The state board of technical colleges is tendering for a small wheeled robot with an arm, for courses in robotics and machine learning. Students build it from a kit, program it, and take it apart again for the next class.

1. Quantity: 400 kits a year. Students assemble them with hand tools and a soldering iron.
2. Driving: in any direction without turning first, and turning on the spot. At least 0.2 m/s on any heading over level indoor floors, with 20 mm free under the body for cables and door strips.
3. Handling: grip and lift 0.2 kg. Reach at least 350 mm from the axis about which the arm swings, and pick up from the floor. Objects are approached from above or level, and turned while held.
4. With that load it must not tip on a level floor, anywhere in its reach.
5. Students' software needs live pictures of the way ahead and of the grasp.
6. It carries the colleges' standard computer, a Raspberry Pi 5: 85 x 56 mm, holes at 58 x 49 mm, fed with 5 V, 5 A through USB-C.
7. Power: a 12 V battery that lasts 1.5 h at an average of 30 W. It is charged in place and changed without tools.
8. A teacher must be able to stop all drives with one push, without losing the computer's session.
9. Storage: a shelf bay 500 mm long, 350 mm wide and 320 mm high. Mass up to 4 kg.
10. The colleges' sensor modules, which fix with M3 screws at 20 mm pitch, must fit on it.
11. Use and storage are indoors, dry, at 10 to 30 °C. Single broken pieces must be replaceable for five years, in ones and twos.
12. Price aim: 700 dollars a robot.

# The design

**What the load and the shelf bay ask for**

1. The hardest arm pose is straight out and level with 0.2 kg. The hardest base case is that same pose over the front edge. I size the arm for the first and place the masses for the second.

**Three wheels, two decks, arm in front**

2. Driving sideways rules out two driven wheels and a castor. Four mecanum wheels would do it, but they need a fourth drive and some give in the frame to keep all four on the floor. Three omni wheels at 120° always touch, so I take three, 100 mm in diameter, two of them in front.
3. At the servo's no-load speed of 270°/s the rim runs at 0.75 × π × 0.1 = 0.236 m/s. That is also the robot's speed on its slowest heading, in line with one wheel's drive.
4. One deck is too small. Drives, pack, controller, converter, computer and arm foot cover more than 30,000 mm², before connectors, leads and sensor modules, and a 214 mm disc has 36,000 mm². So there are two discs, 50 mm apart. Three lobes on each reach 126 mm from the centre and carry the drives and standoffs. The tallest unit between them is the battery cage, at 42.4 mm.
5. The arm swings about an axis 74 mm ahead of the centre, so that it reaches the floor in front. The computer sits behind it on the top deck. The pack lies at the rear of the lower deck as a counterweight.
6. This has a price. The tipping line between the front wheels, taken at their inner rollers, is at (153.5 − 9.5) × cos 60° = 72 mm. I estimate the centre of mass at 57 mm with the empty arm stretched forward, and at 83 mm with the load.
   - With the drives inside the round rim, the line would be at 62 mm, only 5 mm ahead of the empty arm's centre of mass. On the lobes the wheels stand 20 mm further out, and the robot is 343 mm wide. The rest of the shelf bay's width would move the line by only 2 mm more.
   - Ballast at the rear rim, for a margin of 15 mm, takes 3.5 × (83 − 57) / (90 + 57) = 0.62 kg, and brings the robot to 3.9 kg before arm springs.
   - A central arm would take the computer's place and lose 74 mm of reach ahead.

   I keep the layout, with the ballast. It needs room for 620 / 7.85 = 79 cm³ of steel around the rear drive, and has to be tried with the load at full reach all round; until then software has to limit the loaded reach.

**One servo for nine axes**

7. Pan, shoulder, elbow, wrist pitch, wrist roll and jaw, with the three wheels, make nine drives. One bought 12 V bus servo with an encoder serves them all: 1.0 N m rated, 2.9 N m peak. One type keeps price and spares down.

| Axis | Needs | Servo gives |
|---|---|---|
| Pan | inertia only, on a level floor | 1.0 rated |
| Shoulder | load 0.2 × 9.81 × 0.411 = 0.8, arm about 1.3: 2.1 N m | 2.9 peak |
| Elbow | load 0.6, arm about 0.7: 1.3 N m | 2.9 peak |
| Wrist pitch | load 0.3, gripper about 0.2: 0.5 N m | 1.0 rated |
| Wrist roll | under 0.1 N m | 1.0 rated |
| Jaw | 3.3 N of grip at friction 0.3 | 1.0 / 0.0785 = 13 N |
| Wheel | a few newtons at the rim | 1.0 / 0.05 = 20 N |

8. Shoulder and elbow exceed their rating when stretched, so that lift has to be short. A stronger shoulder servo would be a second type and more weight over the front wheels. Instead, a spring across the shoulder must carry at least 2.1 − 1.0 = 1.1 N m at full stretch, and one across the elbow 0.3 N m. Their pull on the empty arm has to be worked out in every pose, so that it doesn't rise when the power is cut.
9. Shoulder piece, upper arm, forearm, wrist and moving jaw are forks that hold their servo's horns on both sides. Each fork is 0.3 mm wider than its horns, so that it slides on; its screws then draw the idler horn outward. The fixed jaw and the wheels hang on the servo's own bearing. With all the weight on one wheel's outer row, that is 34 N × 45.5 mm = 1.5 N m (1.8 N m with the ballast) at the horn's face and a little more at the bearing, which has to be tested.

**Links, decks and the price aim**

10. There are 18 kinds of shaped plastic piece. At an assumed 5,000 dollars a mould, moulding adds 225 dollars a robot in the first year. Printing in PLA needs no tooling and still supplies single spares in year five.
11. The upper arm has stress to spare. At the upper arm's second window, 24 × 24.5 mm remains, and 2.9 N m gives 1.2 MPa in the solid section. Walls with sparse infill will do there. The wrist's driven cheek has only 13.3 × 9.2 mm at its neck and takes 15 MPa, so it must be printed solid.
12. The decks are flat, so routing beats printing: 7 mm ABS sheet, drilled and cut round in one set-up. That thickness takes a 6 mm brass insert, which stands yearly rebuilding better than a thread in plastic. Free areas carry 3.5 mm holes on a 20 mm grid for the sensor modules.

**Power, stop and leads**

13. A 12 V, 5 Ah pack gives 60 Wh, or 2 h at 30 W. It slides out at the rim once a strap and a plug are undone.
14. Nine stalled servos draw 9 × 2.7 = 24 A, too much for a 10 A stop button. The button therefore breaks only the 0.08 A coil circuit of a 30 A relay. A broken lead also stops the drives, and the computer has its own branch.
15. Servos can be chained, but six arm servos in a chain could put 16 A through a 3 A contact. The controller gives each servo its own header, fuse and lead.
16. The six arm leads rise as one stack, and beyond the pan servo the other five run through open guides. They go in edgewise, so no plug has to pass through a guide. Loops at pan, shoulder and elbow give them length to move.
17. One webcam looks ahead between the decks. The other sits beside the gripper, tilted 28° toward the fingertips.

**How each family is made**

- Decks: routed ABS sheet.
- Arm links and jaws: printed PLA, lying so that they bend along the layers.
- Servo sleeves: printed upright, so that the layers run round the servo.
- Arm base, mounts and hubs: printed PLA, mostly on their flat face.
- Controller: etched FR4 board with soldered parts.
- Bought: servos, wheels, computer and its case, webcams, pack, converter, relay, switches, connectors, standoffs, inserts, screws, and the ballast and arm springs still to be drawn in.

**Order of building and service**

1. Melt the inserts into both decks.
2. Fit the drives, controller, battery cage, converter, switch and front camera to the open lower deck, wire it, and screw on the standoffs.
3. Build the computer and the arm on the top deck, then the stop button, which would otherwise stand in the way of the arm's foot screws.
4. Hold the top deck over the standoffs, plug in the arm and stop leads, and screw it down. Plug in the computer.
5. Fit the wheels, then the pack.

For service, pull the three computer plugs whose leads come from below, and undo six screws. The top deck then lifts 80 mm, enough to reach the other plugs.

**Check against the brief**

| Need | Verdict |
|---|---|
| 400 kits a year | Open: 23 prints each make 9,200 a year, whose machine hours have to be worked out |
| Hand tools and soldering iron | Met: screws, plugs, melted-in inserts |
| Any direction, 0.2 m/s | Any direction, and turning on the spot: met. Speed: to be tested, as 0.236 m/s holds without load and at a full 12 V. Below 12 × 0.2 / 0.236 = 10.2 V it is missed, and three cells empty to about 9 V: the wheels must grow, or the discharge end earlier |
| 20 mm under the body | Met: 23 mm under the screw heads |
| Reach 350 mm | Met: 30.6 + 411 = 442 mm |
| Pick up from the floor | Met: gripper pointing straight down at 200 mm from the pan axis |
| From above or level, turned while held | Met: wrist pitch turns 100° and roll 160° to either side |
| Lift 0.2 kg | Met for short lifts at 12 V; at 9 V the shoulder peaks at 2.2 N m for 2.1, so its spring is needed there too; a long hold at full stretch is missed |
| No tipping in the whole reach | Missed without the ballast: until that is in and tried, the software, not in the model yet, must let 0.2 kg go to full reach only with the arm swung 55 to 100° to either side; elsewhere it must stay within 200 mm of the pan axis, and 0.1 kg within 290 mm. These limits leave 10 mm to the tipping line |
| Two views | Ahead: met. Grasp: to be tested, as the fingertips lie about 20° off the camera's axis |
| Computer and its 5 V, 5 A | Met: posts at 58 x 49 mm, 5 A converter |
| 1.5 h at 30 W | Met: 2 h by capacity |
| Battery charged in place, changed without tools | Met: socket at the rim, strap and plug |
| One-push stop | Met, but without brakes the arm sinks. That stays open: it has to be tried with springs and load, and the buyer asked whether it may sink |
| Shelf bay | Met: about 435 x 343 x 272 mm, folded |
| 4 kg | To be weighed: about 3.3 kg, estimated; 3.9 kg with the ballast, before arm springs, for which 0.08 kg is left |
| Modules at 20 mm pitch | Met: two rows of holes stay free beside the computer |
| 10 to 30 °C | To be tested: PLA beside a servo that works above its rating; if it softens, those pieces need PETG |
| Single spares for five years | Met for the made pieces; bought units depend on supply, so a stock has to be agreed |
| 700 dollars | Not costed: quotes are needed before release. One servo type, printing without moulds, routed sheet and no separate joint bearings serve it |

The small tapping screws in the servo cases will wear with yearly rebuilding; how many rebuilds they stand is to be tested.

The model below still has no ballast and no arm springs. I won't release it until both are drawn in and tried under load.

design.py (build123d, millimetres) builds the pieces and their assembly, and ends with product, the parts list, where each made piece names the folder of its shop programs. Its other words: bodies: what moves as one, the first standing still; joins: how the copies of a body hold; joints: a tree, each at 0 in the pose drawn; stops: copies that meet at the end of a range; rolls: how it runs on the floor; cables: drawn only; order: each copy with the way it comes from, and how far; show: about six seconds of the product at work; along: threaded on before the wire is fixed; yearly: how many are made in a year; spec: the ratings, loads, sizes and flows of such a product; drives: what moves each axis; tools: tool points with their payload. Part 1 of 3:

FILE: design.py
"""LeKiwi mobile manipulator: a base on three omni wheels that carries an SO-100 arm, two cameras and a computer."""

import math
from collections import defaultdict

from build123d import *


X, Y, Z = Vector(1, 0, 0), Vector(0, 1, 0), Vector(0, 0, 1)
SIDES = (-1, 1)
FLIP = Rot(180, 0, 0)
THROUGH = 150  # a cut that is longer than its way through any piece

PAN, LIFT, ELBOW, PITCH, ROLL, JAW = -9, -2, 0, 65.5, -1, 52.5
WHEELS = {"right wheel": (-60, 75), "left wheel": (60, 2), "rear wheel": (180, 8)}  # bearing from the front, spin
HEADING = -20

# Distances between the axes
PAN_X = 74
SHOULDER_OUT, SHOULDER_UP = 30.6, 119
ELBOW_BACK, ELBOW_UP = 112.6, 28
WRIST_OUT, WRIST_UP = 134.9, 5.2
ROLL_OUT = 60.1
JAW_OUT, JAW_UP = 24.4, 20.2

# Printed fits and screw holes
PLAY = 0.2
M2_CLEAR, M2_HEAD, M2_PILOT = 2.3, 4.2, 1.6
M3_CLEAR, M3_HEAD = 3.4, 6
INSERT_D, INSERT_L = 4, 6  # M3 heat-set insert
M4_CLEAR, M4_HEAD, M4_NUT_AF, M4_NUT_H = 4.5, 7.6, 7, 3.2
M2_FLOOR = 1.4  # under the head of a 2 x 6 tapping screw, which then grips over two diameters
LONG_PILOT = 11
PIN_HOLE = 2  # for tying on pads and leads
LEAD_IN = 0.6
ROOF_HEIGHT = 1.3  # of a pointed hole, in radii
GRIP = 0.04  # by which a socket is tighter than its plug, and a horn than its spline

# Feetech STS3215 bus servo: z is the output axis, and the case runs toward -x
SERVO_NOSE, SERVO_TAIL, SERVO_W, SERVO_H, SERVO_CORNER = 10.1, 35.1, 24.7, 32, 2
STRIP_W, STRIP_H, STRIP_FRONT, STRIP_BACK = 14, 35, (-33, -11), (-30, -18.5)  # raised strips on both faces, and their spans in x
SEAMS, SEAM_W = (-9, 7), 0.3
LAMP, LAMP_Z = (2, 3, 0.8), -14  # the status lamp's window in the nose
LUG_PITCH, LUG_NEAR, LUG_FRONT, LUG_BACK, LUG_DEPTH = 20.5, 8.3, 29, 32.8, 6  # screw holes: across, and back from the axis
SOCKET_X, SOCKET_PITCH, SOCKET_DEPTH = -15.4, 9.8, 6
PLUG_W, PLUG_T, PLUG_H, PLUG_KEY, PIN_PITCH = 8.8, 3.6, 7, 0.5, 2.5  # Molex 5264, three pins
SHAFT_D, SHAFT_Z, SHAFT_COLLAR = 6, (4, 12.6), (9, 4, 6)
SPLINE_TEETH, SPLINE_D, SPLINE_ROOT, SPLINE_TOP = 25, 5.9, 5.4, 15.2  # 25T servo spline
HORN_D, HORN_T, HORN_FACE, HORN_HUB, HORN_CIRCLE = 20, 2.5, 18.7, 9.5, 14  # four M3 on the circle
HORN_SEAT, HORN_FLOOR = 15.6, 3.6
IDLER_HUB, IDLER_WEB, IDLER_NECK, IDLER_PILOT = 11.6, (14.6, 15.6), (4.5, 16.1), 2.3  # its centre screw leaves the idler 0.5 of end float
FORK_PLAY = 0.3  # by which a fork is wider than the horns; its screws then draw the idler out to the cheek
IDLER_FACE = HORN_FACE + FORK_PLAY
CRADLE_D, CRADLE_H = (HORN_D + 0.3, 24), 0.8  # an arc inside each cheek, which stops the horn under its screw holes
POCKET_W, POCKET_H, POCKET_END = SERVO_W + 2 * PLAY, SERVO_H + 2 * PLAY, SERVO_TAIL + PLAY
NOTCH_END = 21  # the way for the leads, from the output axis
FORK_CENTRE_HOLE, FORK_WEB = 3, 22
LUG_R = (HORN_CIRCLE + M3_HEAD) / 2 + 1.5  # of a round cheek, with a wall outside its counterbores

# Chassis plates, routed from ABS sheet
PLATE_R, PLATE_FLAT, PLATE_T, PLATE_GAP, PLATE_UNDER = 107, 102, 7, 50, 26
FLOOR_Z = PLATE_UNDER + PLATE_T
DECK_Z = FLOOR_Z + PLATE_GAP + PLATE_T
GRID, GRID_HOLE, GRID_REACH, GRID_KEEP = 20, 3.5, 103, 9
LOBE, LOBE_R, LOBE_ROOT = ((60, 126), (-54, 28)), 8, 6  # toward each wheel, under its drive and two standoffs: spans in x and y
STANDOFF_R, STANDOFF_SIDE, STANDOFF_AF, STANDOFF_TAP = 120, 20, 5.5, 8
SPARE_R = 100  # holes in line with each wheel
CABLE_HOLE, CABLE_HOLE_SIZE, CABLE_HOLE_EDGE = (-8, 50), (22, 30, 6), 1
STOP_AT, STOP_HOLE = (14, 76), 22.3  # IEC 60947-5-1 hole for a 22 mm button; inside the wheels' triangle, so that a push on it cannot tip the robot

# Omni wheel: two like discs, back to back and half a pitch apart
WHEEL_D, WHEEL_OUT, ROW_PITCH = 100, 153.5, 19
ROLLERS, ROLLER_D, ROLLER_L, ROLLER_GAP, AXLE_D, AXLE_COLLAR = 9, 18, 18.6, 0.5, 4, 6.5
ROLLER_R = (WHEEL_D - ROLLER_D) / 2
DISC_D, DISC_T, DISC_CORE, DISC_BORE, DISC_EDGE, DISC_STAGGER = 95, 15, 30.5, 27, 1.2, 60
DISH_D, DISH_DEPTH = 55.4, 1.6
SPOKE_EASE = (44.6, 3.6)  # radius at which a bay flares, and its flare
SPOKE_RECESS, SPOKE_RECESS_DEPTH, SPOKE_RECESS_R = [(34, 0.7), (45.2, 4.6)], 2.5, 0.7  # radius and half width at both ends
BOLTS, BOLT_CIRCLE, BOLT_POCKET = 12, 47, 4
EJECTOR_D, EJECTOR_CIRCLE, EJECTOR_DEPTH = 4.5, 33.5, 0.2
SMALL_EJECTOR_D, DISH_EJECTORS, SPOKE_EJECTORS = 2.6, 52, 81  # and their circles
ROLLER_SEAM = 0.15
WHEEL_FACE = (ROW_PITCH + DISC_T) / 2

# Wheel hub and drive mount; x is radial and y across
DRIVE_FACE = 117.5  # of the horn
HUB_NECK, HUB_FLANGE, HUB_PILOT, HUB_HORN_TURN, HUB_SCREW_SINK, HUB_ROOT = 22, 7.6, 2, 60, 4.6, 2.5
MOUNT_WALL, MOUNT_FRONT_END, MOUNT_BACK_END, MOUNT_EAR, MOUNT_SCREWS = 3.4, -24.5, -20, 12, (20, -45)
EAR_H = 4.4

# Arm base, about the pan axis
FOOT = [(-63, 35), (-49, 35), (-21, 55), (-17, 55), (27, 29), (27, 19), (8, 16)]  # one half in plan
FOOT_H, FOOT_EDGE, FOOT_SCREWS, FOOT_SINK = 16, 1.5, [(18, 25), (-57, 27)], 1.2
DIMPLE, DIMPLE_DEPTH, DIMPLE_STEP = 3.4, 1.2, (9, 5)
DIMPLE_ROWS = [(-44, 3), (-35, 3), (-44, 3), (-35, 3), (-26, 2), (-17, 1)]  # first x and count, from y = DIMPLE_FIRST
DIMPLE_FIRST = 22
FOOT_SLOT, FOOT_SLOTS = (11, 4, 2), (0.2, 0.5, 0.8)  # size, and places as shares of the front flank
STEP_X, STEP_W, STEP_H, DRIVER_WAY = (-20, 8), 28, 19, 21
STEP_HOLE, STEP_HOLES = 3.6, (9.5, 10)  # y and z
TOE_SLOT = 6
TOWER, TOWER_H = [(-61, 17.5), (-24, 17.5), (-16, 9.5)], 72.5
TOWER_DISH = ((-56, -40), 22, 1.5)  # span in x, width, depth
PAN_SERVO_Z = 47.6
TUNNEL_Z, SIDE_WINDOW = STEP_H, ((-53, -39), (STEP_H, 31))  # both pass a plug beside the other leads
HOLDER, HOLDER_Z, CHEEK_X, CHEEK_TOP, CHEEK_R = [(-61, 22), (-34, 22), (13, 15)], (40, 59.6), -34, 71.5, 4
HOLDER_SCREW, HOLDER_EDGE = (-47, 50), 2.5
ADAPTER_W, ADAPTER_T, ADAPTER_Z, ADAPTER_R, ADAPTER_EDGE = 42, 4, (42, 91), 5, 1.2
ADAPTER_HOLES, ADAPTER_HOLE, ADAPTER_SCREWS = (28, 37), 3.4, (52, 64)  # holes for a bus board, 37 x 28

# Shoulder piece and servo sleeve
YOKE = [(14, LUG_R), (36, 21), (41, 21), (46, 16)]  # one half in plan
YOKE_Z, YOKE_CAP, COLUMN_X, COLUMN_CHIN, YOKE_GUSSET = 19.6, 76, 35, 9, (21, 60.4)
COLUMN_HOLES, COLUMN_HOLE_Y, COLUMN_EDGE = (38, 64), 10.5, 3
YOKE_FLUTE, YOKE_FLUTES = 1.2, (2, 5, 8, 11)
TONGUE_H = 40
SLEEVE_FROM, SLEEVE_L, SLEEVE_W, SLEEVE_H, SLEEVE_R, SLEEVE_FLOOR = 16.4, 29, 30.4, 48, 3, 1.4
SLEEVE_DIAMOND, SLEEVE_DIAMONDS, SLEEVE_DIAMOND_PITCH = 3, (-26, -37), 10
SLEEVE_END, SLEEVE_EDGE = SLEEVE_FROM + SLEEVE_L, 0.6

# Upper arm and forearm: one half in plan; -y is the side of the driven horn
LINK_H, LINK_EDGE, LINK_CORNER, LINK_BLEND, FORK_R = 24.5, 1.2, 3, 50, 4
FORK_SIDE = 32
UPPER_ARM = [(13, FORK_SIDE), (-50, FORK_SIDE), (-85, 22), (-127.5, 22)]
FOREARM = [(-13, FORK_SIDE), (33, FORK_SIDE), (80, TONGUE_H / 2), (WRIST_OUT - SLEEVE_END, TONGUE_H / 2)]
WIRE_D, POWER_WIRE_D, USB_LEAD_D = 1.4, 2.2, 3.2  # 0.34 mm2, the most that a bus plug's crimp takes, and 1.5 mm2, thin-walled
GUIDE_L, GUIDE_W, GUIDE_PLAY, GUIDE_WALL, GUIDE_MOUTH, GUIDE_Z = 8, 5.4, 1, 2, 2.4, -3  # open guides for the servo leads
LEAD_CLIP, LEAD_CLIP_OUT, LEAD_CLIP_MOUTH, LEAD_CLIP_Z = 6, 2.4, 2.6, 8  # the wrist camera's lead is pressed into these clips
UPPER_WINDOWS, FOREARM_WINDOWS = [(-45, 15), (-78, 12)], [(42, 13), (70, 10)]  # x and radius of hexagons

# Wrist piece
WRIST_BACK, WRIST_FRONT, WRIST_LEFT, WRIST_TOP, WRIST_LUG_LEFT = 22, 59, 38, 16.5, 25
WRIST_NECK, WRIST_BLEND, WRIST_NOTCH, WRIST_EAR_T, WRIST_EDGE = (20, 4.6), 8, 43.5, 3, 3.6  # the neck's x and half height
WRIST_CHEEK = [(26, -FORK_SIDE), (40, -26.5), (49, -17.5), (56, -3), (WRIST_FRONT, 14)]  # a curve in plan
# The body swells from the neck into a shoulder above and below: for each y, its half height at each of these x
WRIST_STATIONS = (12, 17, 22, 27, 35, 47, 61)
WRIST_ROWS = {
    -34: (3, 3.4, 4.4, 5.6, 8.8, 11.6, 12),
    -22: (3, 4.2, 7, 10.4, 13, 14.4, 14.8),
    -10: (4, 6, 10.8, 15, 15.8, 16, 16.2),
    2: (5, 7, 12, 16.4, 17.2, 17.2, 17.2),
    15: (6, 8, 13, 17.2, 17.8, 17.8, 17.8),
    28: (6, 8, 13, 17.2, 17.8, 17.8, 17.8),
    40: (3, 4.6, 11.4, 16.4, 17.8, 17.8, 17.8),
}
WRIST_WINDOWS, WRIST_WINDOW_SLANT, WRIST_WINDOW_EDGE = [(33, 19.5), (47, 19.5)], -49, 0.8
WRIST_WINDOW = (18.4, 7.2)  # a long hexagon: over its points and its flats
WRIST_PAD, WRIST_PAD_H, WRIST_GROOVE = ((34, 47), (-13, 7)), 1.6, ((30, 50), (-6, -1))  # spans in x and y; a cable tie passes under the pad

# Fixed jaw
PALM_BOSS, PALM_X, PALM, PALM_EDGE = 24, 6, [(23, -14), (23, 19), (17, 31)], 2.4  # one half, in y and z
PALM_W, PALM_RELIEF, PALM_CORNER, PALM_SILL = PALM[0][0], 10.4, 2.5, -8.2  # the driver reaches the horn's screws over the sill
PALM_POST = [(PALM_X, 16), (15, 16), (18, 12), (17, 8), (14.5, 8), (14.5, 2)]  # round the servo's near screw, in x and z like the fingers
PALM_RIM, PALM_FLOW = (35, -4.6), [(41, -6.5), (39, -13.3), (52, -13.3)]  # the rim's end, and the curve from there into the finger's inner face
PALM_CROWN = [(-23.2, -8), (-22, -3.4), (-18.6, 0.6)]  # the right flank leans in to its rim: an arc in y, and in z from the rim
FINGER_PADS = [(67, -13.3), (86.6, -11.6), (96.4, -9.9), (106.4, -8)]
FINGER_BACK, FINGER_BACK_R = [(106.4, -10), (103, -12.5), (69, -23), (39, -36), (PALM_X, -36)], 120
# From the palm into the finger, at even steps: the half width above and below the flank's ogee
FINGER_ROOT, FINGER_STEP = 31, 4
FINGER_ROWS = [(PALM_W, 12.5), (21.6, 12.5), (18.7, 12.3), (15.8, 12), (13.6, 11.5), (12, 11), (10.9, 10.5), (10.1, 10), (9.5, 9.5)]
FINGER_OGEE, FIXED_TIP, FIXED_TIP_R = (-15, -21, -19, -27), 4.4, 4  # the ogee's levels; the half width at the tip
FIXED_HOLES = [(9, -32.5), (22, -32.5), (35, -32.5), (52, -26), (61, -22.5), (70.5, -19), (80, -16), (89, -13.6)]

# Moving jaw
JAW_SHUT, JAW_TRAVEL = -11.3, 110  # shut where the fingertips meet
JAW_W, JAW_R, JAW_WEB, JAW_THROAT, JAW_EDGE = 48, 10, 17.6, 7, 1.6
MOVING_FINGER = [(-JAW_R - 1, -JAW_R), (22, -JAW_R), (27, -8.3), (62, -8.3), (62, -10.3), (72, -10.3), (72, -12.3), (82.5, -12.3),
                 (82.5, -7.5), (59, 4.2), (26, 8), (6, JAW_R), (-JAW_R - 1, JAW_R)]
MOVING_FINGER_PLAN, MOVING_BLEND = [(-JAW_R - 1, JAW_W / 2), (22, JAW_W / 2), (27, 11), (60, 7), (82.5, 4)], 3.5
MOVING_HOLES = [(20.5, 3.3), (30, 1.8), (39.5, 0.7), (49, -0.6), (58.5, -1.8)]

# Webcam and its clip: x is the line of sight, from the clip's face
WEBCAM_W, WEBCAM_H, WEBCAM_L, WEBCAM_EDGE, WEBCAM_STEM, WEBCAM_LEAD = 64, 30, 24, 2, (13, 4), 24
WEBCAM_SEAM = 3.5  # behind the front
LENS_D, LENS_OUT, LENS_GLASS = 19, 2, 7
CLIP_W, CLIP_FACE, CLIP_Z, CLIP_WINDOW, CLIP_NOTCH, CLIP_EDGE = 41, 4, (-20.6, 20), 21.5, (18, 14), 0.8
CLIP_BARB, CLIP_NOSE, CLIP_LENS_SEAT, CLIP_FOAM_X = 0.8, 2, 1.2, -14
CLIP_BACK = -CLIP_FACE - WEBCAM_L - CLIP_NOSE
BASE_CAMERA_X, BASE_CAMERA_SCREWS = 113.5, [(78, -7), (78, 7)]
WRIST_CAMERA, WRIST_CAMERA_TILT = (57, 55, -6), 28
WEB_T, WEB_BLEND, WEB_RELIEF = 5, 18, (2.2, 1)  # the clip's face runs on as a web to the jaw's flank; above this z it stands back from the moving jaw
WEB_TAIL, WEB_TAPER, WEB_R, WEB_EDGE = (-17.5, 1), (18, 34), 4, 0.8  # its span in z at the screws, and the span in x over which it widens
WEB_SCREWS = [(x, z) for x in (9.5, 15.5) for z in (-13.5, -3.5)]

# Raspberry Pi 5 case, about its middle; Raspberry Pi 5: 85 x 56, holes at 58 x 49
CASE_AT, CASE_W, CASE_L, CASE_R, CASE_H, CASE_TAPER, CASE_WALL = (-61, 2), 70, 98, 9, 23, 2.5, 2
CASE_FOOT_EDGE, CASE_CROWN, CASE_RIM, CASE_RIM_Z, CASE_PILOT = 1.5, 2.5, 2.4, 19, 1.8
LID_BAND, LID_GROOVE, LID_T = 4.4, 1.6, 2
LID_VENT, LID_VENTS = 20, (-26, 26)  # air inlets under the roof
LIP_H, LIP_T, LIP_PLAY = 2.5, 1.4, 0.15  # the lid's rigid lip inside the rim
TAB_W, TAB_T, TAB_END, BARB, BARB_RAMP, BARB_LEDGE, RELEASE_HOLE = 24, 1, 19.8, 0.7, 1, 21.2, 4  # its two spring tabs
TAB_X = CASE_W / 2 - CASE_RIM - LIP_PLAY
PI_W, PI_L, PI_T, PI_AT, PI_HOLES, PI_INSET, PI_POST = 56, 85, 1.6, (2, -1.5, 7.6), (49, 58), 3.5, 5.6
PI_EDGE_PORTS = [(-31.3, 9, 3.2), (-16.7, 6.6, 3.2), (-3.3, 6.6, 3.2)]  # y, width, height: USB-C and two micro HDMI
PI_END_PORTS = [(17.8, 16, 13.5, 21), (-1.1, 13.4, 15.6, 17.5), (-19, 13.4, 15.6, 17.5)]  # x, width, height, length: Ethernet, two USB stacks
PI_PORT_OUT, PI_PORT_L, PI_END_OUT, PI_BUTTON, PI_BUTTON_OUT = 1.2, 7.4, 2.5, (6, 4, 3), 0.5
PI_HEADER, PI_COOLER, PI_FAN = ((-27, -22), (-35.5, 15.5), 8.5), ((-20, 19), (-36, 20), 8), ((0, 4), 28)
PORT_Z = PI_AT[2] + PI_T + PI_EDGE_PORTS[0][2] / 2
PANEL_Y, PANEL, PANEL_T = -8, (66, 12), 1  # sunk until it is flush with the sockets' mouths, so that any standard plug seats
CARD, CARD_OUT, CARD_HOLDER, CARD_SLOT = (11, 15, 0.8), 2.5, (12.4, 12, 1.4), (16, 8.4)  # microSD card; the slot leaves a nail room under it
BUTTON_X, BUTTON, BUTTON_FLANGE, BUTTON_L = 15, (8.6, 3.6), (10.6, 4.8, 1.4), 4.2  # the case's plunger stands 1.2 proud
BUTTON_Y = PI_AT[1] - PI_L / 2 - PI_BUTTON_OUT - 0.1
BACK_VENT_W, BACK_VENT_Z, BACK_VENTS = 3.6, (4, 10.6), range(-33, 34, 6)  # air outlets
USB_A, USB_A_GRIP, USB_A_LEVELS = (12, 4.5, 9), (15.5, 7.6, 18), (3.9, 12.1)  # USB type A shell: width, height, depth
USB_C, USB_C_BODY, USB_C_GRIP, USB_C_NECK = (8.3, 2.4, 6.2), (12, 6.4, 16), (10.5, 20), 0.45  # USB type C: 6.65 of bare shell, of which 6.2 goes in
MICRO_HDMI = (5.9, 2.3, 5.5)  # HDMI type D, likewise

# Battery bay, between the right and the rear drive, where the pack weighs against the arm; x points to the rim
BATTERY, BATTERY_R, BATTERY_BAY = (69, 55, 38), 9, Rot(0, 0, -120) * Pos(61, -15)
CHARGE_SOCKET, BARREL, BATTERY_LEADS = (10, 29), (5.5, 9), (-14, 28)  # y and z in its outer end; barrel socket 5.5 x 2.1
CAGE_WALL, CAGE_PLAY, CAGE_WINDOW, CAGE_SCREWS = 2.4, 0.6, (38, 26, 9), [(-17, 36), (17, 36), (17, -36)]
CAGE_W, CAGE_H, CAGE_R = BATTERY[1] + 2 * (CAGE_PLAY + CAGE_WALL), BATTERY[2] + 2 + CAGE_WALL, BATTERY_R + CAGE_WALL
STRAP_Z, STRAP_T, KEEPER_W = (10, 22), 1.2, 8
FOAM, FOAM_FITTED, FOAM_AT = (30, 8, 3), 2, (-4, 19)  # squeezed by a third
XT30, XT30_L, XT30_NOSE, XT30_GRIP, XT30_PITCH, XT30_PIN, XT30_KEY = (10.2, 5.2), 10.7, (8.6, 3.8, 5), 7.4, 5, 1.8, 1.2  # Amass XT30U
CAGE_SOCKET_X = -4

# Other power parts and the servo controller
FUSE, FUSE_AT, FUSE_EAR, FUSE_LEADS = (16, 28, 10), Pos(4, 88) * Rot(0, 0, 180), (13, 9, 4), 8  # the ear's reach, width and height
CONVERTER, CONVERTER_AT, CONVERTER_EARS, CONVERTER_PITCH = (46, 27, 14), (-31, 53), (68, 12, 4), 60
LEVER_BLOCK, LEVER_PITCH, LEVER_Y, LEVER_CLAMP = (18.6, 18.7, 8.4), 5.6, 14.5, Pos(-27, 12) * Rot(0, 0, -90)
CLAMP_WALL, CLAMP_WINDOW, CLAMP_SCREW_X, CLAMP_PEG = 2, (15.6, 6), -4, (7, 3.1, 3)  # the peg's x, diameter and length
STOP_BEZEL, STOP_THREAD, STOP_BODY, STOP_STEM, STOP_HEAD, STOP_NUT = (26, 3), (22, 16), (21, 36), 14, (30, 9, 19), (25, 3)
STOP_TERMINALS = (4.5, -30)  # to each side, and down
SWITCH_HOLE, SWITCH_PANEL, SWITCH_ROOM = (11, 28.6), 2, (13, 33)  # snap-in rocker 31 x 14
SWITCH_BODY, SWITCH_BEZEL, SWITCH_ROCKER, SWITCH_LEG = (10.6, 26, 16), (14, 31, 2), (9, 24, 4), (5, 0.6, 0.5)  # a leg's width, thickness and bite
SWITCH_TAB, SWITCH_TAB_PITCH = (6.3, 0.8, 8), 10
SWITCH_MOUNT, SWITCH_WALL, SWITCH_Z = Rot(0, 0, 124) * Pos(101, 0), (4, 38, 35), 24  # at the bottom plate's left rim; x points outward
SWITCH_FOOT, SWITCH_GUSSET, SWITCH_SCREWS = 15, 2.4, [(-9, -9), (-9, 9)]
BOARD, BOARD_MIDDLE, BOARD_AT, BOARD_R, BOARD_LIFT = (70, 62, 1.6), (14, -8), (22, 6), 2, 8.4
BOARD_HOLE, BOARD_HOLES = 2.7, [(x, y) for x in (-17.5, 26.5) for y in (-34, 18)]
TRAY_T, TRAY_SCREWS, TRAY_REST, TRAY_RESTS = 2.4, [(-11, 5), (13, -29)], (2, 10), (-22, 6)  # two rests bear the board's edge under the headers
HEADER, HEADER_FLOOR, HEADER_PITCH = (4.9, 10, 7), 1, 6.5  # Molex 5267, three pins
ARM_SERVOS = ["pan", "shoulder", "elbow", "wrist pitch", "wrist roll", "jaw"]
SERVO_BUS = [*ARM_SERVOS, "left wheel", "rear wheel", "right wheel"]  # a header each, from the left
HEADERS_AT = [(42.4, 18 - k * HEADER_PITCH) for k in range(len(SERVO_BUS))]
STOP_HEADER, STOP_PLUG, STOP_PITCH, STOP_HEADER_AT = (4.5, 5.9, 6), (3, 4.6, 7), 2, (19, 19)  # JST PH, two pins: no servo's plug fits it
RELAY, RELAY_EDGE, RELAY_AT = (27, 31.8, 20), 1, (16.5, -3)  # T90 case
RELAY_PIN, RELAY_PINS = 1.6, [(-9.4, 3.3), (8.4, 5.8)]  # of its contact
INLET_AT = (9, 19.4)
USB_SOCKET, USB_SOCKET_X, USB_SOCKET_OUT = (9, 7.4, 3.2), -9, 1


def frame(origin=(0, 0, 0), x=X, z=Z):
    return Plane(origin, x_dir=x, z_dir=z).location


def facing(origin, way):
    """A screw's place: it bears at origin, and its head points along way."""
    return Plane(origin, z_dir=way).location


def both(width):
    return -width / 2, width / 2


def mirrored(half):
    """A whole outline from its half on the positive side of the second coordinate."""
    return [*half, *[(u, -v) for u, v in reversed(half)]]


def ring(diameter, angles, z=0):
    return [Rot(0, 0, a) * Pos(diameter / 2, 0, z) for a in angles]


# Each servo in the link that holds it, and its horns in the link that they turn
PAN_SERVO = PAN_HORN = Pos(0, 0, PAN_SERVO_Z)
SHOULDER_SERVO = frame((SHOULDER_OUT, 0, SHOULDER_UP), Z, -Y)
ELBOW_SERVO = frame((-ELBOW_BACK, 0, ELBOW_UP), Z, -Y)
PITCH_SERVO = frame((WRIST_OUT, 0, WRIST_UP), X, -Y)
ROLL_SERVO = frame((ROLL_OUT - HORN_FACE, 0, 0), -Y, X)
JAW_SERVO = frame((JAW_OUT, 0, JAW_UP), Z, Y)
DRIVE_SERVO = frame((DRIVE_FACE - HORN_FACE, 0, WHEEL_D / 2 - FLOOR_Z), Y, X)
LINK_HORN, JAW_HORN = frame(z=-Y), frame(z=Y)
ROLL_HORN = frame((-HORN_FACE, 0, 0), Y, X)
HUB_HORN = Pos(0, 0, DRIVE_FACE - HORN_FACE - WHEEL_OUT) * Rot(0, 0, HUB_HORN_TURN)
BASE_CAMERA = Pos(BASE_CAMERA_X, 0, -CLIP_Z[0])
WRIST_CLIP = Pos(WRIST_CAMERA) * Rot(0, 0, -WRIST_CAMERA_TILT) * Rot(90, 0, 0)

# Screw places that holes and screws share
HORN_ANGLES = range(45, 360, 90)
HORN_SCREWS = ring(HORN_CIRCLE, HORN_ANGLES, HORN_FACE + HORN_FLOOR)
IDLER = FLIP * Pos(0, 0, FORK_PLAY)
IDLER_SCREWS = [IDLER * at for at in HORN_SCREWS]


def lugs(back, height, side=1):
    """A pair of screws into a servo's case, on the horn's side (1) or the idler's (-1)."""
    return [facing((-back, s * LUG_PITCH / 2, side * height), Z * side) for s in SIDES]


LUG_SEAT, SLEEVE_SEAT = POCKET_H / 2 + M2_FLOOR, TONGUE_H / 2 + PLAY + SLEEVE_FLOOR
TAIL_SCREWS = lugs(LUG_FRONT, LUG_SEAT) + lugs(LUG_BACK, LUG_SEAT, -1)
SLEEVE_SCREWS = lugs(LUG_FRONT, SLEEVE_SEAT) + lugs(LUG_BACK, SLEEVE_SEAT, -1)
ROLL_SCREWS = lugs(LUG_NEAR, LUG_SEAT, -1) + lugs(LUG_BACK, LUG_SEAT, -1)
JAW_SCREWS = TAIL_SCREWS + lugs(LUG_NEAR, LUG_SEAT, -1)[:1] + lugs(LUG_NEAR, LUG_SEAT)[:1]
SOCKETS = [frame((SOCKET_X, s * SOCKET_PITCH / 2, SOCKET_DEPTH - SERVO_H / 2), X, -Z) for s in SIDES]
HOLDER_SCREWS = [facing((HOLDER_SCREW[0], s * (TOWER[0][1] + PLAY + M2_FLOOR), HOLDER_SCREW[1]), Y * s) for s in SIDES]
ADAPTER_SEATS = [facing((TOWER[0][0] - M2_FLOOR, 0, z), -X) for z in ADAPTER_SCREWS]
WEB_SEATS = [facing((x, PALM_W + M2_FLOOR, z), Y) for x, z in WEB_SCREWS]
FOOT_SEATS = [Pos(x, s * y, FOOT_H - FOOT_SINK) for x, y in FOOT_SCREWS for s in SIDES]
HUB_FACE = DISH_DEPTH - WHEEL_FACE
CLAMP_ANGLES, HUB_ANGLES = range(0, 360, 120), range(360 // BOLTS, 360, 120)
HUB_SEATS = [at * FLIP for at in ring(BOLT_CIRCLE, HUB_ANGLES, HUB_FACE - HUB_FLANGE + HUB_SCREW_SINK)]
HUB_HORN_SEATS = ring(HORN_CIRCLE, [a + HUB_HORN_TURN for a in HORN_ANGLES], HUB_FACE + HUB_PILOT)
ROLLER_PLACES = [at * Rot(90, 0, 0) for at in ring(2 * ROLLER_R, [k * 360 / ROLLERS for k in range(ROLLERS)])]
PI_SEATS = [Pos(s * PI_HOLES[0] / 2, PI_INSET - PI_L / 2 + y, PI_T) for s in SIDES for y in (0, PI_HOLES[1])]
BOARD_SEATS = [Pos(*spot, BOARD[2]) for spot in BOARD_HOLES]
SWITCH_SEAT = frame((0, 0, SWITCH_Z), Z, X)
CONVERTER_SCREWS = [(CONVERTER_AT[0] + s * CONVERTER_PITCH / 2, CONVERTER_AT[1]) for s in SIDES]


def on_plate(at, spots):
    """A piece's points in plan, in the chassis' axes."""
    return [tuple((at * Pos(spot)).position)[:2] for spot in spots]


def at_wheels(spots):
    """Points of one drive, repeated at all three."""
    return [spot for bearing, _ in WHEELS.values() for spot in on_plate(Rot(0, 0, bearing), spots)]


def with_grid(holes, clear_of=()):
    """A plate's holes by their diameter, with the grid wherever no other hole is near."""
    steps, special = range(-5 * GRID, 6 * GRID, GRID), [spot for spots in holes.values() for spot in spots]
    grid = [(x, y) for x in steps for y in steps if math.hypot(x, y) < GRID_REACH and x < PLATE_FLAT - GRID_HOLE]
    grid = [p for p in grid if all(math.dist(p, q) > GRID_KEEP for q in special) and all(math.dist(p, q) > GRID + GRID_HOLE for q in clear_of)]
    return {**holes, GRID_HOLE: grid + holes[GRID_HOLE]}


STANDOFFS = at_wheels([(STANDOFF_R, s * STANDOFF_SIDE) for s in SIDES])
MOUNT_SPOTS = [(SPARE_R, y) for y in MOUNT_SCREWS]
ARM_SCREWS = [(PAN_X + at.position.X, at.position.Y) for at in FOOT_SEATS]
CASE_SCREWS = on_plate(Pos(CASE_AT) * Pos(PI_AT), [seat.position for seat in PI_SEATS])
FLOOR_INSERTS = [*at_wheels(MOUNT_SPOTS), *on_plate(Pos(BOARD_AT), TRAY_SCREWS), *on_plate(BATTERY_BAY, CAGE_SCREWS), *CONVERTER_SCREWS,
                 *on_plate(FUSE_AT, [(FUSE_EAR[0], 0)]), *on_plate(LEVER_CLAMP, [(CLAMP_SCREW_X, 0)]), *on_plate(SWITCH_MOUNT, SWITCH_SCREWS), *BASE_CAMERA_SCREWS]
FLOOR_HOLES = with_grid({GRID_HOLE: STANDOFFS + on_plate(LEVER_CLAMP, [(CLAMP_PEG[0], 0)]), INSERT_D: FLOOR_INSERTS})
DECK_HOLES = with_grid({GRID_HOLE: STANDOFFS + at_wheels([(SPARE_R, 0)]), INSERT_D: ARM_SCREWS, CASE_PILOT: CASE_SCREWS}, [CABLE_HOLE, STOP_AT])
CAGE_SOCKET = frame((CAGE_SOCKET_X, -(CAGE_W + XT30[1]) / 2, CAGE_H - CAGE_WALL - XT30[0] / 2), Z, X)

# Clips for the wrist camera's lead, one on each side of a joint: z lies along the lead, and x points away from the flank
FOREARM_FLANK = frame((Vector(FOREARM[1]) + Vector(FOREARM[2])) / 2, Vector(FOREARM[2]) - Vector(FOREARM[1]))
HOLDER_CLIP, SHOULDER_CLIP = frame((-43, HOLDER[0][1], HOLDER_Z[0] + LEAD_CLIP / 2), Y, Z), frame((41, YOKE[1][1] + GUIDE_W + GUIDE_WALL, 64), Y, Z)
UPPER_CLIPS = [frame((x, y, LEAD_CLIP_Z), Y, -X) for x, y in ((-16, FORK_SIDE), (-97, UPPER_ARM[-1][1]))]
FOREARM_CLIPS = [frame((20, FORK_SIDE, LEAD_CLIP_Z), Y, X), FOREARM_FLANK * frame((0, 0, LEAD_CLIP_Z), Y, X)]

# Guides for the servo leads, each with the number that lie in it: z lies along the leads, y points away from the flank, and they are stacked along x
SHOULDER_GUIDE = frame((39.8, YOKE[1][1] + GUIDE_W / 2, SHOULDER_CLIP.position.Z), X, Z), 5
UPPER_GUIDES = [(frame((x, y + GUIDE_W / 2, GUIDE_Z), Z, -X), count) for x, y, count in ((-38, FORK_SIDE, 4), (-94, UPPER_ARM[-1][1], 3))]
FOREARM_GUIDE = FOREARM_FLANK * frame((-10, GUIDE_W / 2, GUIDE_Z), -Z, X), 3


# Features that several pieces share; each works on the part that is being built


def block(xs, ys, zs, mode=Mode.ADD):
    with Locations(tuple(sum(span) / 2 for span in (xs, ys, zs))):
        Box(*(abs(b - a) for a, b in (xs, ys, zs)), mode=mode)


def cut(xs, ys, zs):
    block(xs, ys, zs, Mode.SUBTRACT)


def rod(d, z0, z1, mode=Mode.ADD):
    with Locations((0, 0, (z0 + z1) / 2)):
        Cylinder(d / 2, abs(z1 - z0), mode=mode)


def bore(d, z0, z1):
    rod(d, z0, z1, Mode.SUBTRACT)


def outline(points, radius=0):
    with BuildSketch() as sketch:
        Polygon(*points, align=None)
        if radius:
            fillet(sketch.vertices(), radius)
    return sketch.sketch


def rounded(w, h, r, centre=(0, 0)):
    with BuildSketch() as sketch:
        with Locations(centre):
            RectangleRounded(w, h, r)
    return sketch.sketch


def polygons(sides, radius, centres=((0, 0),), rotation=0):
    with BuildSketch() as sketch:
        with Locations(*centres):
            RegularPolygon(radius, sides, rotation=rotation)
    return sketch.sketch


def circles(d, centres):
    with BuildSketch() as sketch:
        with Locations(*centres):
            Circle(d / 2)
    return sketch.sketch


def teardrops(d, centres):
    """Holes with a pointed roof, which print lying without support; a short bridge blunts the point."""
    r, k = d / 2, math.sqrt(0.5)
    top = r * ROOF_HEIGHT
    with BuildSketch() as sketch:
        with Locations(*centres):
            Circle(r)
            Polygon((0, 0), (r * k, r * k), (r / k - top, top), (top - r / k, top), (-r * k, r * k), align=None)
    return sketch.sketch


def prism(sketch, along, span, mode=Mode.ADD, at=Location()):
    """Extrudes a sketch over a span of x (sketch in y, z), of y (sketch in x, z) or of z (sketch in x, y)."""
    low, high = sorted(span)
    plane = {"x": Plane.YZ.offset(low), "y": Plane.XZ.offset(-high), "z": Plane.XY.offset(low)}[along]
    plane = Plane(at * plane.location)
    extrude(sketch.moved(plane.location), high - low, dir=plane.z_dir, mode=mode)


def border(faces):
    """The edges round a patch of faces."""
    edges = [e for f in faces for e in f.edges()]
    return [e for e in edges if sum(e.is_same(other) for other in edges) == 1]


def hexagon(across_flats, centres=((0, 0),)):
    return polygons(6, across_flats / math.sqrt(3), centres)


def screw_holes(seats, clear, head, grip, sink=THROUGH, at=Location()):
    """Clearance holes under the heads, and counterbores over them."""
    with Locations(*[at * seat for seat in seats]):
        bore(clear, -grip, 0)
        bore(head, 0, sink)


def pointed_heads(seats, head, depth, way, at=Location()):
    """Points the counterbores over these seats toward way, so that they print without support."""
    for seat in seats:
        mouth = Plane(seat)
        prism(teardrops(head, [(0, 0)]), "z", (0, depth), Mode.SUBTRACT, at * frame(mouth.origin, way.cross(mouth.z_dir), mouth.z_dir))


def ears(spots):
    """Bosses on a piece's underside, each for an M3 screw that goes down into the plate."""
    with Locations(*spots):
        rod(MOUNT_EAR, 0, EAR_H)
        bore(M3_CLEAR, 0, EAR_H)


def lead_clip(at):
    """An open clip whose mouth is narrower than the lead that it grips."""
    with BuildSketch() as section:
        with Locations((LEAD_CLIP_OUT - 0.5, 0)):
            RectangleRounded(LEAD_CLIP + 1, LEAD_CLIP, 1)
        with Locations((LEAD_CLIP_OUT, 0)):
            Circle(USB_LEAD_D / 2, mode=Mode.SUBTRACT)
            Rectangle(LEAD_CLIP, LEAD_CLIP_MOUTH, align=(Align.MIN, Align.CENTER), mode=Mode.SUBTRACT)
    prism(section.sketch, "z", both(LEAD_CLIP), at=at)


def lead_guide(at, count, mouth):
    """An open channel on a flank, its mouth toward +x or -x. Each flat lead goes in edgewise and then lies across the mouth, so no plug has to pass."""
    depth = count * WIRE_D + GUIDE_PLAY
    with BuildSketch() as section:
        RectangleRounded(depth + 2 * GUIDE_WALL, GUIDE_W + 2 * GUIDE_WALL, GUIDE_WALL)
        Rectangle(depth, GUIDE_W, mode=Mode.SUBTRACT)
        with Locations((mouth * depth, 0)):
            Rectangle(2 * depth, GUIDE_MOUTH, mode=Mode.SUBTRACT)
    prism(section.sketch, "z", both(GUIDE_L), at=at)


def servo_pocket(at, mouth):
    """The room of a servo that slides in tail first, with a lead-in where the pocket opens at x = mouth."""
    with Locations(at):
        cut((-POCKET_END, SERVO_NOSE), both(POCKET_W), both(POCKET_H))
        cut((-POCKET_END, SERVO_NOSE), both(STRIP_W + 2 * PLAY), both(STRIP_H + 2 * PLAY))
    flare = [(mouth - LEAD_IN, POCKET_H / 2), (mouth, POCKET_H / 2 + LEAD_IN), (SERVO_NOSE, POCKET_H / 2 + LEAD_IN)]
    prism(outline(mirrored(flare)), "y", both(POCKET_W), Mode.SUBTRACT, at)


def lead_notch(at, depth=SERVO_H):
    """The way for both plugs and their leads, on the idler's side."""
    with Locations(at):
        cut((-NOTCH_END, -HORN_D / 2), both(2 * SOCKET_PITCH + PLAY), (-depth, 0))


def tongue(at):
    """Two cheeks round a servo's tail, over which a sleeve slides."""
    with Locations(at):
        block((-SLEEVE_END, -SLEEVE_FROM), both(SERVO_W), both(TONGUE_H))
    servo_pocket(at, -SLEEVE_FROM)
    lead_notch(at)
    screw_holes(SLEEVE_SCREWS, M2_CLEAR, M2_HEAD, SLEEVE_SEAT - POCKET_H / 2, SLEEVE_FLOOR, at)


def fork_holes(at, pointed=False, centre=False):
    """Four sunk screws into each horn."""
    screw_holes(HORN_SCREWS + IDLER_SCREWS, M3_CLEAR, M3_HEAD, HORN_FLOOR, HORN_FACE, at)
    if pointed:
        pointed_heads(HORN_SCREWS + IDLER_SCREWS, M3_HEAD, HORN_FACE, Y, at)
    if centre:
        with Locations(at):
            bore(FORK_CENTRE_HOLE, HORN_FACE, 2 * HORN_FACE)


def horn_seats(at, radius, spread):
    """On both cheeks of a fork whose horns slide in along +x: a lead-in at the rim, and the cradle that stops and centres the horn."""
    reach = CRADLE_D[1]
    with BuildSketch() as cradle:
        Circle(CRADLE_D[1] / 2)
        Circle(CRADLE_D[0] / 2, mode=Mode.SUBTRACT)
        Polygon((0, 0), *mirrored([(reach * math.cos(math.radians(spread)), reach * math.sin(math.radians(spread)))]), align=None, mode=Mode.INTERSECT)
    for side, face in ((1, HORN_FACE), (-1, IDLER_FACE)):
        ramp = [(-radius - 1, face), (2 * LEAD_IN - radius, face), (-radius, face + LEAD_IN), (-radius - 1, face + LEAD_IN)]
        prism(outline([(x, side * z) for x, z in ramp]), "y", both(2 * radius), Mode.SUBTRACT, at)
        prism(cradle.sketch, "z", (side * (face - CRADLE_H), side * face), at=at)


def fork_gap(at, web, radius=FORK_R):
    """The room between a fork's cheeks, from its tip to its web."""
    tip = -math.copysign(SERVO_W, web)
    with BuildSketch() as sketch:
        Polygon((tip, HORN_FACE), (web, HORN_FACE), (web, -IDLER_FACE), (tip, -IDLER_FACE), align=None)
        fillet([v for v in sketch.vertices() if abs(v.X - web) < 0.01], radius)
    prism(sketch.sketch, "y", both(2 * SERVO_W), Mode.SUBTRACT, at)


def camera_clip(at, notch_depth, edge=0):
    """A face plate that centres the lens, a floor with a bed for a foam pad, and two arms whose barbs snap behind the webcam's rear edge."""
    top, rear = WEBCAM_H / 2, -CLIP_FACE - WEBCAM_L
    catch = rear + WEBCAM_EDGE * (2 - math.sqrt(2))  # a 45 degree face that touches the rounded edge
    mouth = [(-CLIP_FACE, -top - PLAY), (-CLIP_FACE, top), (catch, top), (catch - CLIP_BARB, top - CLIP_BARB), (catch - CLIP_BARB - PLAY, top - CLIP_BARB),
             (CLIP_BACK, top + PLAY), (CLIP_BACK, -top - PLAY - LEAD_IN), (rear, -top - PLAY)]
    with BuildPart() as clip:
        block((CLIP_BACK, 0), both(CLIP_W), CLIP_Z)
        if edge:
            chamfer(clip.faces().sort_by(Axis.X)[-1].edges(), edge)
    add(at * clip.part)
    prism(outline(mouth), "y", both(CLIP_W), Mode.SUBTRACT, at)
    with Locations(at):
        cut((CLIP_BACK, notch_depth), both(CLIP_NOTCH[0]), (CLIP_NOTCH[1], CLIP_Z[1]))
        cut((CLIP_FOAM_X - FOAM[1] / 2 - PLAY, CLIP_FOAM_X + FOAM[1] / 2 + PLAY), both(FOAM[0] + 2 * PLAY), (-top - FOAM_FITTED, 0))
    prism(circles(LENS_D + 2 * PLAY, [(0, 0)]), "x", (-CLIP_FACE, 0), Mode.SUBTRACT, at)
    prism(circles(CLIP_WINDOW, [(0, 0)]), "x", (CLIP_LENS_SEAT - CLIP_FACE, 0), Mode.SUBTRACT, at)


def plate(holes):
    """A round plate with a lobe toward each wheel, a flat at the front, and holes by their diameter."""
    (x0, x1), (y0, y1) = LOBE
    with BuildSketch() as sketch:
        Circle(PLATE_R)
        with Locations(*[Rot(0, 0, bearing) * Pos((x0 + x1) / 2, (y0 + y1) / 2) for bearing, _ in WHEELS.values()]):
            RectangleRounded(x1 - x0, y1 - y0, LOBE_R)
        fillet([v for v in sketch.vertices() if v.X < PLATE_FLAT and abs(math.hypot(v.X, v.Y) - PLATE_R) < 0.01], LOBE_ROOT)
        split(bisect_by=Plane.YZ.offset(PLATE_FLAT), keep=Keep.BOTTOM)
        for d, spots in holes.items():
            with Locations(*spots):
                Circle(d / 2, mode=Mode.SUBTRACT)
    prism(sketch.sketch, "z", (0, PLATE_T))


def xt30(size=XT30, grow=0):
    """The section of an XT30 connector: two cut corners key its minus end."""
    x, y = size[0] / 2 + grow, size[1] / 2 + grow
    return outline(mirrored([(-x, y - XT30_KEY), (XT30_KEY - x, y), (x, y)]))


def cage_outline(grow=0):
    """Round the cage's walls and the pack's outer end."""
    return rounded(BATTERY[0] + CAGE_WALL + 2 * grow, CAGE_W + 2 * grow, CAGE_R + grow, (-CAGE_WALL / 2, 0))


# Plates and printed pieces of the chassis


def make_bottom_plate():
    with BuildPart() as part:
        plate(FLOOR_HOLES)
    return part.part


def make_top_plate():
    with BuildPart() as part:
        plate(DECK_HOLES)
        prism(rounded(*CABLE_HOLE_SIZE, CABLE_HOLE), "z", (0, PLATE_T), Mode.SUBTRACT)
        for face in part.faces().filter_by(Axis.Z):  # no sharp rim for the leads
            chamfer(face.inner_wires().sort_by(SortBy.LENGTH)[-1].edges(), CABLE_HOLE_EDGE)
        prism(circles(STOP_HOLE, [STOP_AT]), "z", (0, PLATE_T), Mode.SUBTRACT)
    return part.part


def make_drive_mount():
    outer, floor = POCKET_H / 2 + MOUNT_WALL, -DRIVE_SERVO.position.Z
    end = -POCKET_END - MOUNT_WALL
    with BuildPart() as part:
        with Locations(DRIVE_SERVO):
            block((end, SERVO_NOSE), (floor, -POCKET_W / 2), (-outer, POCKET_H / 2))
            block((end, MOUNT_FRONT_END), (floor, POCKET_W / 2 + M2_FLOOR), (0, outer))
            block((end, MOUNT_BACK_END), (floor, POCKET_W / 2 + M2_FLOOR), (-outer, 0))
            cut((-POCKET_END, SERVO_NOSE), (0, POCKET_W), both(POCKET_H))
        inner, face = DRIVE_SERVO.position.X - outer, DRIVE_SERVO.position.X + POCKET_H / 2
        feet = [[(SPARE_R + s * t * MOUNT_EAR / 2, y + t * MOUNT_EAR / 2) for s in SIDES] for y, t in zip(MOUNT_SCREWS, (1, -1))]
        prism(outline([(inner, SERVO_NOSE), *feet[0], (face, SERVO_NOSE), (face, end), *feet[1], (inner, end)]), "z", (0, EAR_H))
        ears(MOUNT_SPOTS)
        servo_pocket(DRIVE_SERVO, MOUNT_BACK_END)
        screw_holes(TAIL_SCREWS, M2_CLEAR, M2_HEAD, M2_FLOOR, MOUNT_WALL, DRIVE_SERVO)
    return part.part


def make_wheel_hub():
    horn, back = DRIVE_FACE - WHEEL_OUT, HUB_FACE - HUB_FLANGE
    with BuildPart() as part:
        rod(HUB_NECK, horn, back)
        rod(DISH_D - 4 * PLAY, back, HUB_FACE)
        rod(DISC_BORE - 2 * PLAY, HUB_FACE, HUB_FACE + HUB_PILOT)
        chamfer(part.edges().group_by(Axis.Z)[-1], LEAD_IN)
        fillet([e for e in part.edges().filter_by(GeomType.CIRCLE) if abs(e.center().Z - back) < 0.01 and e.radius < HUB_NECK], HUB_ROOT)
        screw_holes(HUB_HORN_SEATS, M3_CLEAR, M3_HEAD, HUB_FACE + HUB_PILOT - horn)
        with Locations(*HUB_SEATS):
            bore(M4_CLEAR, -HUB_FLANGE, 0)
        head_room = rounded(2 * M4_HEAD, M4_HEAD, M4_HEAD / 2 - PLAY, ((BOLT_CIRCLE + M4_HEAD) / 2, 0))
        for angle in HUB_ANGLES:
            prism(head_room, "z", (back, back + HUB_SCREW_SINK), Mode.SUBTRACT, Rot(0, 0, angle))
        for angle in CLAMP_ANGLES:  # for the heads of the wheel's own screws
            prism(head_room, "z", (HUB_FACE - DISH_DEPTH - LEAD_IN, HUB_FACE), Mode.SUBTRACT, Rot(0, 0, angle))
    return part.part

def make_battery_mount():
    """A cage that is open toward the rim: the pack slides out once its strap is undone."""
    back, mouth, room = -BATTERY[0] / 2 - CAGE_WALL, BATTERY[0] / 2 - CAGE_R, CAGE_W - 2 * CAGE_WALL
    with BuildPart() as part:
        prism(cage_outline(), "z", (0, CAGE_H))
        cut((mouth, BATTERY[0]), both(CAGE_W), (0, CAGE_H))
        for x, y in CAGE_SCREWS:
            block((x - MOUNT_EAR / 2, x + MOUNT_EAR / 2), (0, y), (0, EAR_H))
        ears(CAGE_SCREWS)
        prism(rounded(2 * BATTERY[0], room, BATTERY_R, (BATTERY[0] / 2, 0)), "z", (0, CAGE_H - CAGE_WALL), Mode.SUBTRACT)
        prism(outline(mirrored([(mouth - 2 * LEAD_IN, room / 2), (mouth, room / 2 + LEAD_IN)])), "z", (0, CAGE_H - CAGE_WALL), Mode.SUBTRACT)
        prism(rounded(*CAGE_WINDOW, (FOAM_AT[0], 0)), "z", (0, CAGE_H), Mode.SUBTRACT)
        # Keeper for the strap
        block((back - STRAP_T - CAGE_WALL, back), both(KEEPER_W), (STRAP_Z[0] - CAGE_WALL, CAGE_H))
        cut((back - STRAP_T - 2 * PLAY, back), both(KEEPER_W), (STRAP_Z[0] - PLAY, STRAP_Z[1] + PLAY))
        # Seat of the socket for the pack's plug, with a lip behind it
        with Locations(CAGE_SOCKET):
            block(both(XT30[0] + 2 * CAGE_WALL), both(XT30[1] + 2 * CAGE_WALL), (-CAGE_WALL, XT30_L))
        prism(xt30(grow=PLAY / 2), "z", (0, XT30_L), Mode.SUBTRACT, CAGE_SOCKET)
        prism(xt30(XT30_NOSE), "z", (-CAGE_WALL, 0), Mode.SUBTRACT, CAGE_SOCKET)
    return part.part


def make_controller_mount():
    front = BOARD_MIDDLE[0] + BOARD[0] / 2
    with BuildPart() as part:
        prism(rounded(*BOARD[:2], BOARD_R, BOARD_MIDDLE), "z", (0, TRAY_T))
        ears(TRAY_SCREWS)
        with Locations(*BOARD_HOLES):
            rod(PI_POST, 0, BOARD_LIFT)
            bore(M2_PILOT, TRAY_T, BOARD_LIFT)
        with Locations(*[(front, y) for y in TRAY_RESTS]):
            block((-TRAY_REST[0], 0), both(TRAY_REST[1]), (0, BOARD_LIFT))
    return part.part


def make_switch_mount():
    """A wall between two gussets, into which the main switch snaps from outside.."""
    t, w, h = SWITCH_WALL
    with BuildPart() as part:
        prism(outline([(0, 0), (0, h), (-t, h), (-SWITCH_FOOT, EAR_H), (-SWITCH_FOOT, 0)]), "y", both(w))
        cut((-SWITCH_FOOT, -t), both(w - 2 * SWITCH_GUSSET), (EAR_H, h))
        with Locations(*SWITCH_SCREWS):
            bore(M3_CLEAR, 0, EAR_H)
        with Locations(SWITCH_SEAT):
            cut(both(SWITCH_HOLE[0]), both(SWITCH_HOLE[1]), (-t, 0))
            cut(both(SWITCH_ROOM[0]), both(SWITCH_ROOM[1]), (-t, -SWITCH_PANEL))
    return part.part


def make_lever_clamp():
    """Shuts both lever connectors in on the plate."""
    length, w, h = LEVER_BLOCK[0] + 2 * PLAY, LEVER_BLOCK[1] + 2 * PLAY, LEVER_BLOCK[2] + PLAY
    with BuildPart() as part:
        prism(rounded(length + 2 * CLAMP_WALL, 2 * (LEVER_Y + CLAMP_WALL) + w, CLAMP_WALL), "z", (0, h + CLAMP_WALL))
        with Locations((CLAMP_PEG[0], 0)):
            rod(CLAMP_PEG[1], -CLAMP_PEG[2], 0)
        chamfer(part.edges().group_by(Axis.Z)[0], LEAD_IN)
        with Locations(*[(0, s * LEVER_Y) for s in SIDES]):
            cut(both(length), both(w), (0, h))
            cut((-length, 0), both(CLAMP_WINDOW[0]), (0, CLAMP_WINDOW[1]))
        screw_holes([Pos(CLAMP_SCREW_X, 0, EAR_H)], M3_CLEAR, M3_HEAD, EAR_H)
    return part.part


def make_base_camera_mount():
    (x, y), back = BASE_CAMERA_SCREWS[1], BASE_CAMERA_X + CLIP_BACK
    with BuildPart() as part:
        camera_clip(BASE_CAMERA, 0, CLIP_EDGE)
        prism(outline(mirrored([(x, y + MOUNT_EAR / 2), (back, CLIP_W / 2 - CLIP_FACE)])), "z", (0, EAR_H))
        ears(BASE_CAMERA_SCREWS)
    return part.part


# Printed pieces of the arm


def make_arm_base():
    side = [Vector(*p) for p in FOOT[3:5]]
    slant = math.degrees(math.atan2(*reversed(tuple(side[1] - side[0])[:2])))
    dimples = [(x + 2 * k * DIMPLE_STEP[0], s * (DIMPLE_FIRST + row * DIMPLE_STEP[1]))
               for row, (x, n) in enumerate(DIMPLE_ROWS) for k in range(n) for s in SIDES]
    with BuildPart() as part:
        prism(outline(mirrored(FOOT), 2 * FOOT_EDGE), "z", (0, FOOT_H))
        fillet(part.edges().group_by(Axis.Z)[-1], FOOT_EDGE)
        prism(polygons(4, DIMPLE, dimples), "z", (FOOT_H - DIMPLE_DEPTH, FOOT_H), Mode.SUBTRACT)
        for share in FOOT_SLOTS:
            spot = side[0] + (side[1] - side[0]) * share
            with Locations(*[Pos(spot.X, s * spot.Y) * Rot(0, 0, s * slant) for s in SIDES]):
                cut(both(FOOT_SLOT[0]), both(FOOT_SLOT[1]), (0, FOOT_SLOT[2]))
        with Locations(*[(FOOT[4][0], s * (FOOT[4][1] + FOOT[5][1]) / 2) for s in SIDES]):
            cut(both(FOOT_SLOT[1]), both(TOE_SLOT), (0, FOOT_SLOT[2]))
        block(STEP_X, both(STEP_W), (0, STEP_H))
        prism(teardrops(STEP_HOLE, [(s * STEP_HOLES[0], STEP_HOLES[1]) for s in SIDES]), "x", (STEP_X[1] - DIMPLE_DEPTH, STEP_X[1] + 1), Mode.SUBTRACT)
        prism(outline(mirrored(TOWER)), "z", (0, TOWER_H))
        cut(TOWER_DISH[0], both(TOWER_DISH[1]), (TOWER_H - TOWER_DISH[2], TOWER_H))
        servo_pocket(PAN_SERVO, TOWER[-1][0])
        lead_notch(PAN_SERVO, PAN_SERVO_Z - TUNNEL_Z)
        cut((FOOT[0][0], -NOTCH_END), both(STRIP_W + 2 * PLAY), (TUNNEL_Z, PAN_SERVO_Z - POCKET_H / 2))
        cut(SIDE_WINDOW[0], (0, TOWER[0][1]), SIDE_WINDOW[1])
        bore(DRIVER_WAY, 0, STEP_H)  # reaches the idler's screws
        screw_holes(TAIL_SCREWS, M2_CLEAR, M2_HEAD, M2_FLOOR, at=PAN_SERVO)
        screw_holes(FOOT_SEATS, M3_CLEAR, M3_HEAD, FOOT_H, FOOT_SINK)
        with Locations(*HOLDER_SCREWS, *ADAPTER_SEATS):
            bore(M2_PILOT, -LONG_PILOT, 0)
    return part.part


def make_base_holder():
    inside = [(TOWER[0][0], TOWER[0][1] + PLAY), (TOWER[1][0] + PLAY, TOWER[0][1] + PLAY),
              (TOWER[2][0] + PLAY, POCKET_W / 2), (SERVO_NOSE + PLAY, POCKET_W / 2)]
    cheek = (CHEEK_X - HOLDER[0][0], CHEEK_TOP - HOLDER_Z[0])
    with BuildPart() as part:
        prism(outline(mirrored(HOLDER), LINK_CORNER), "z", (HOLDER_Z[0], CHEEK_TOP))
        with BuildSketch() as profile:
            with Locations((HOLDER[0][0], HOLDER_Z[0])):
                Rectangle(*cheek, align=Align.MIN)
                fillet(profile.vertices().group_by(Axis.Y)[-1], CHEEK_R)
                Rectangle(HOLDER[-1][0] - HOLDER[0][0], HOLDER_Z[1] - HOLDER_Z[0], align=Align.MIN)
            fillet(profile.vertices().sort_by_distance((CHEEK_X, HOLDER_Z[1], 0))[0], CHEEK_R / 2)
        prism(profile.sketch, "y", both(THROUGH), Mode.INTERSECT)
        prism(rounded(2 * HOLDER[0][1], CHEEK_TOP, HOLDER_EDGE, (0, CHEEK_TOP / 2)), "x", both(THROUGH), Mode.INTERSECT)
        prism(outline(mirrored(inside)), "z", (HOLDER_Z[0], CHEEK_TOP), Mode.SUBTRACT)
        screw_holes(HOLDER_SCREWS, M2_CLEAR, M2_HEAD, M2_FLOOR)
        pointed_heads(HOLDER_SCREWS, M2_HEAD, LUG_DEPTH, Z)
        lead_clip(HOLDER_CLIP)
    return part.part


def make_adapter_plate():
    middle, back = sum(ADAPTER_Z) / 2, (TOWER[0][0] - ADAPTER_T, TOWER[0][0])
    holes = [(s * ADAPTER_HOLES[0] / 2, middle + t * ADAPTER_HOLES[1] / 2) for s in SIDES for t in SIDES]
    with BuildPart() as part:
        prism(rounded(ADAPTER_W, ADAPTER_Z[1] - ADAPTER_Z[0], ADAPTER_R, (0, middle)), "x", back)
        fillet(part.faces().sort_by(Axis.X)[0].edges(), ADAPTER_EDGE)
        chamfer(part.faces().sort_by(Axis.X)[-1].edges(), LEAD_IN)
        prism(teardrops(ADAPTER_HOLE, holes), "x", back, Mode.SUBTRACT)
        screw_holes(ADAPTER_SEATS, M2_CLEAR, M2_HEAD, M2_FLOOR)
    return part.part


def make_shoulder():
    low, high, top, front = PAN_SERVO_Z - IDLER_FACE, PAN_SERVO_Z + HORN_FACE, SHOULDER_UP - SLEEVE_END, YOKE[-1][0]
    tip = -LUG_R - 1
    with BuildPart() as part:
        with BuildSketch() as plan:
            Polygon(*mirrored([(0, LUG_R), *YOKE]), align=None)
            fillet([v for v in plan.vertices() if v.X > COLUMN_X], COLUMN_EDGE)
        prism(plan.sketch, "z", (YOKE_Z, top))
        rod(2 * LUG_R, YOKE_Z, YOKE_CAP)
        block((0, YOKE[0][0]), both(2 * LUG_R), (top, YOKE_CAP))
        prism(polygons(4, YOKE_FLUTE / 2, [(x, s * LUG_R) for x in YOKE_FLUTES for s in SIDES]), "z", (high, YOKE_CAP), Mode.SUBTRACT)
        gap = [(tip, low), (COLUMN_X, low), (COLUMN_X, YOKE_GUSSET[1]), (YOKE_GUSSET[0], high), (tip, high)]
        prism(outline(gap), "y", both(THROUGH), Mode.SUBTRACT)
        prism(outline([(front - COLUMN_CHIN, YOKE_Z), (front, YOKE_Z), (front, YOKE_Z + COLUMN_CHIN)]), "y", both(THROUGH), Mode.SUBTRACT)
        prism(polygons(4, PIN_HOLE, [(s * COLUMN_HOLE_Y, z) for s in SIDES for z in COLUMN_HOLES]), "x", (front - LUG_DEPTH, front), Mode.SUBTRACT)
        tongue(SHOULDER_SERVO)
        horn_seats(PAN_HORN, LUG_R, 55)
        fork_holes(PAN_HORN, centre=True)
        lead_guide(*SHOULDER_GUIDE, -1)
        lead_clip(SHOULDER_CLIP)
    return part.part
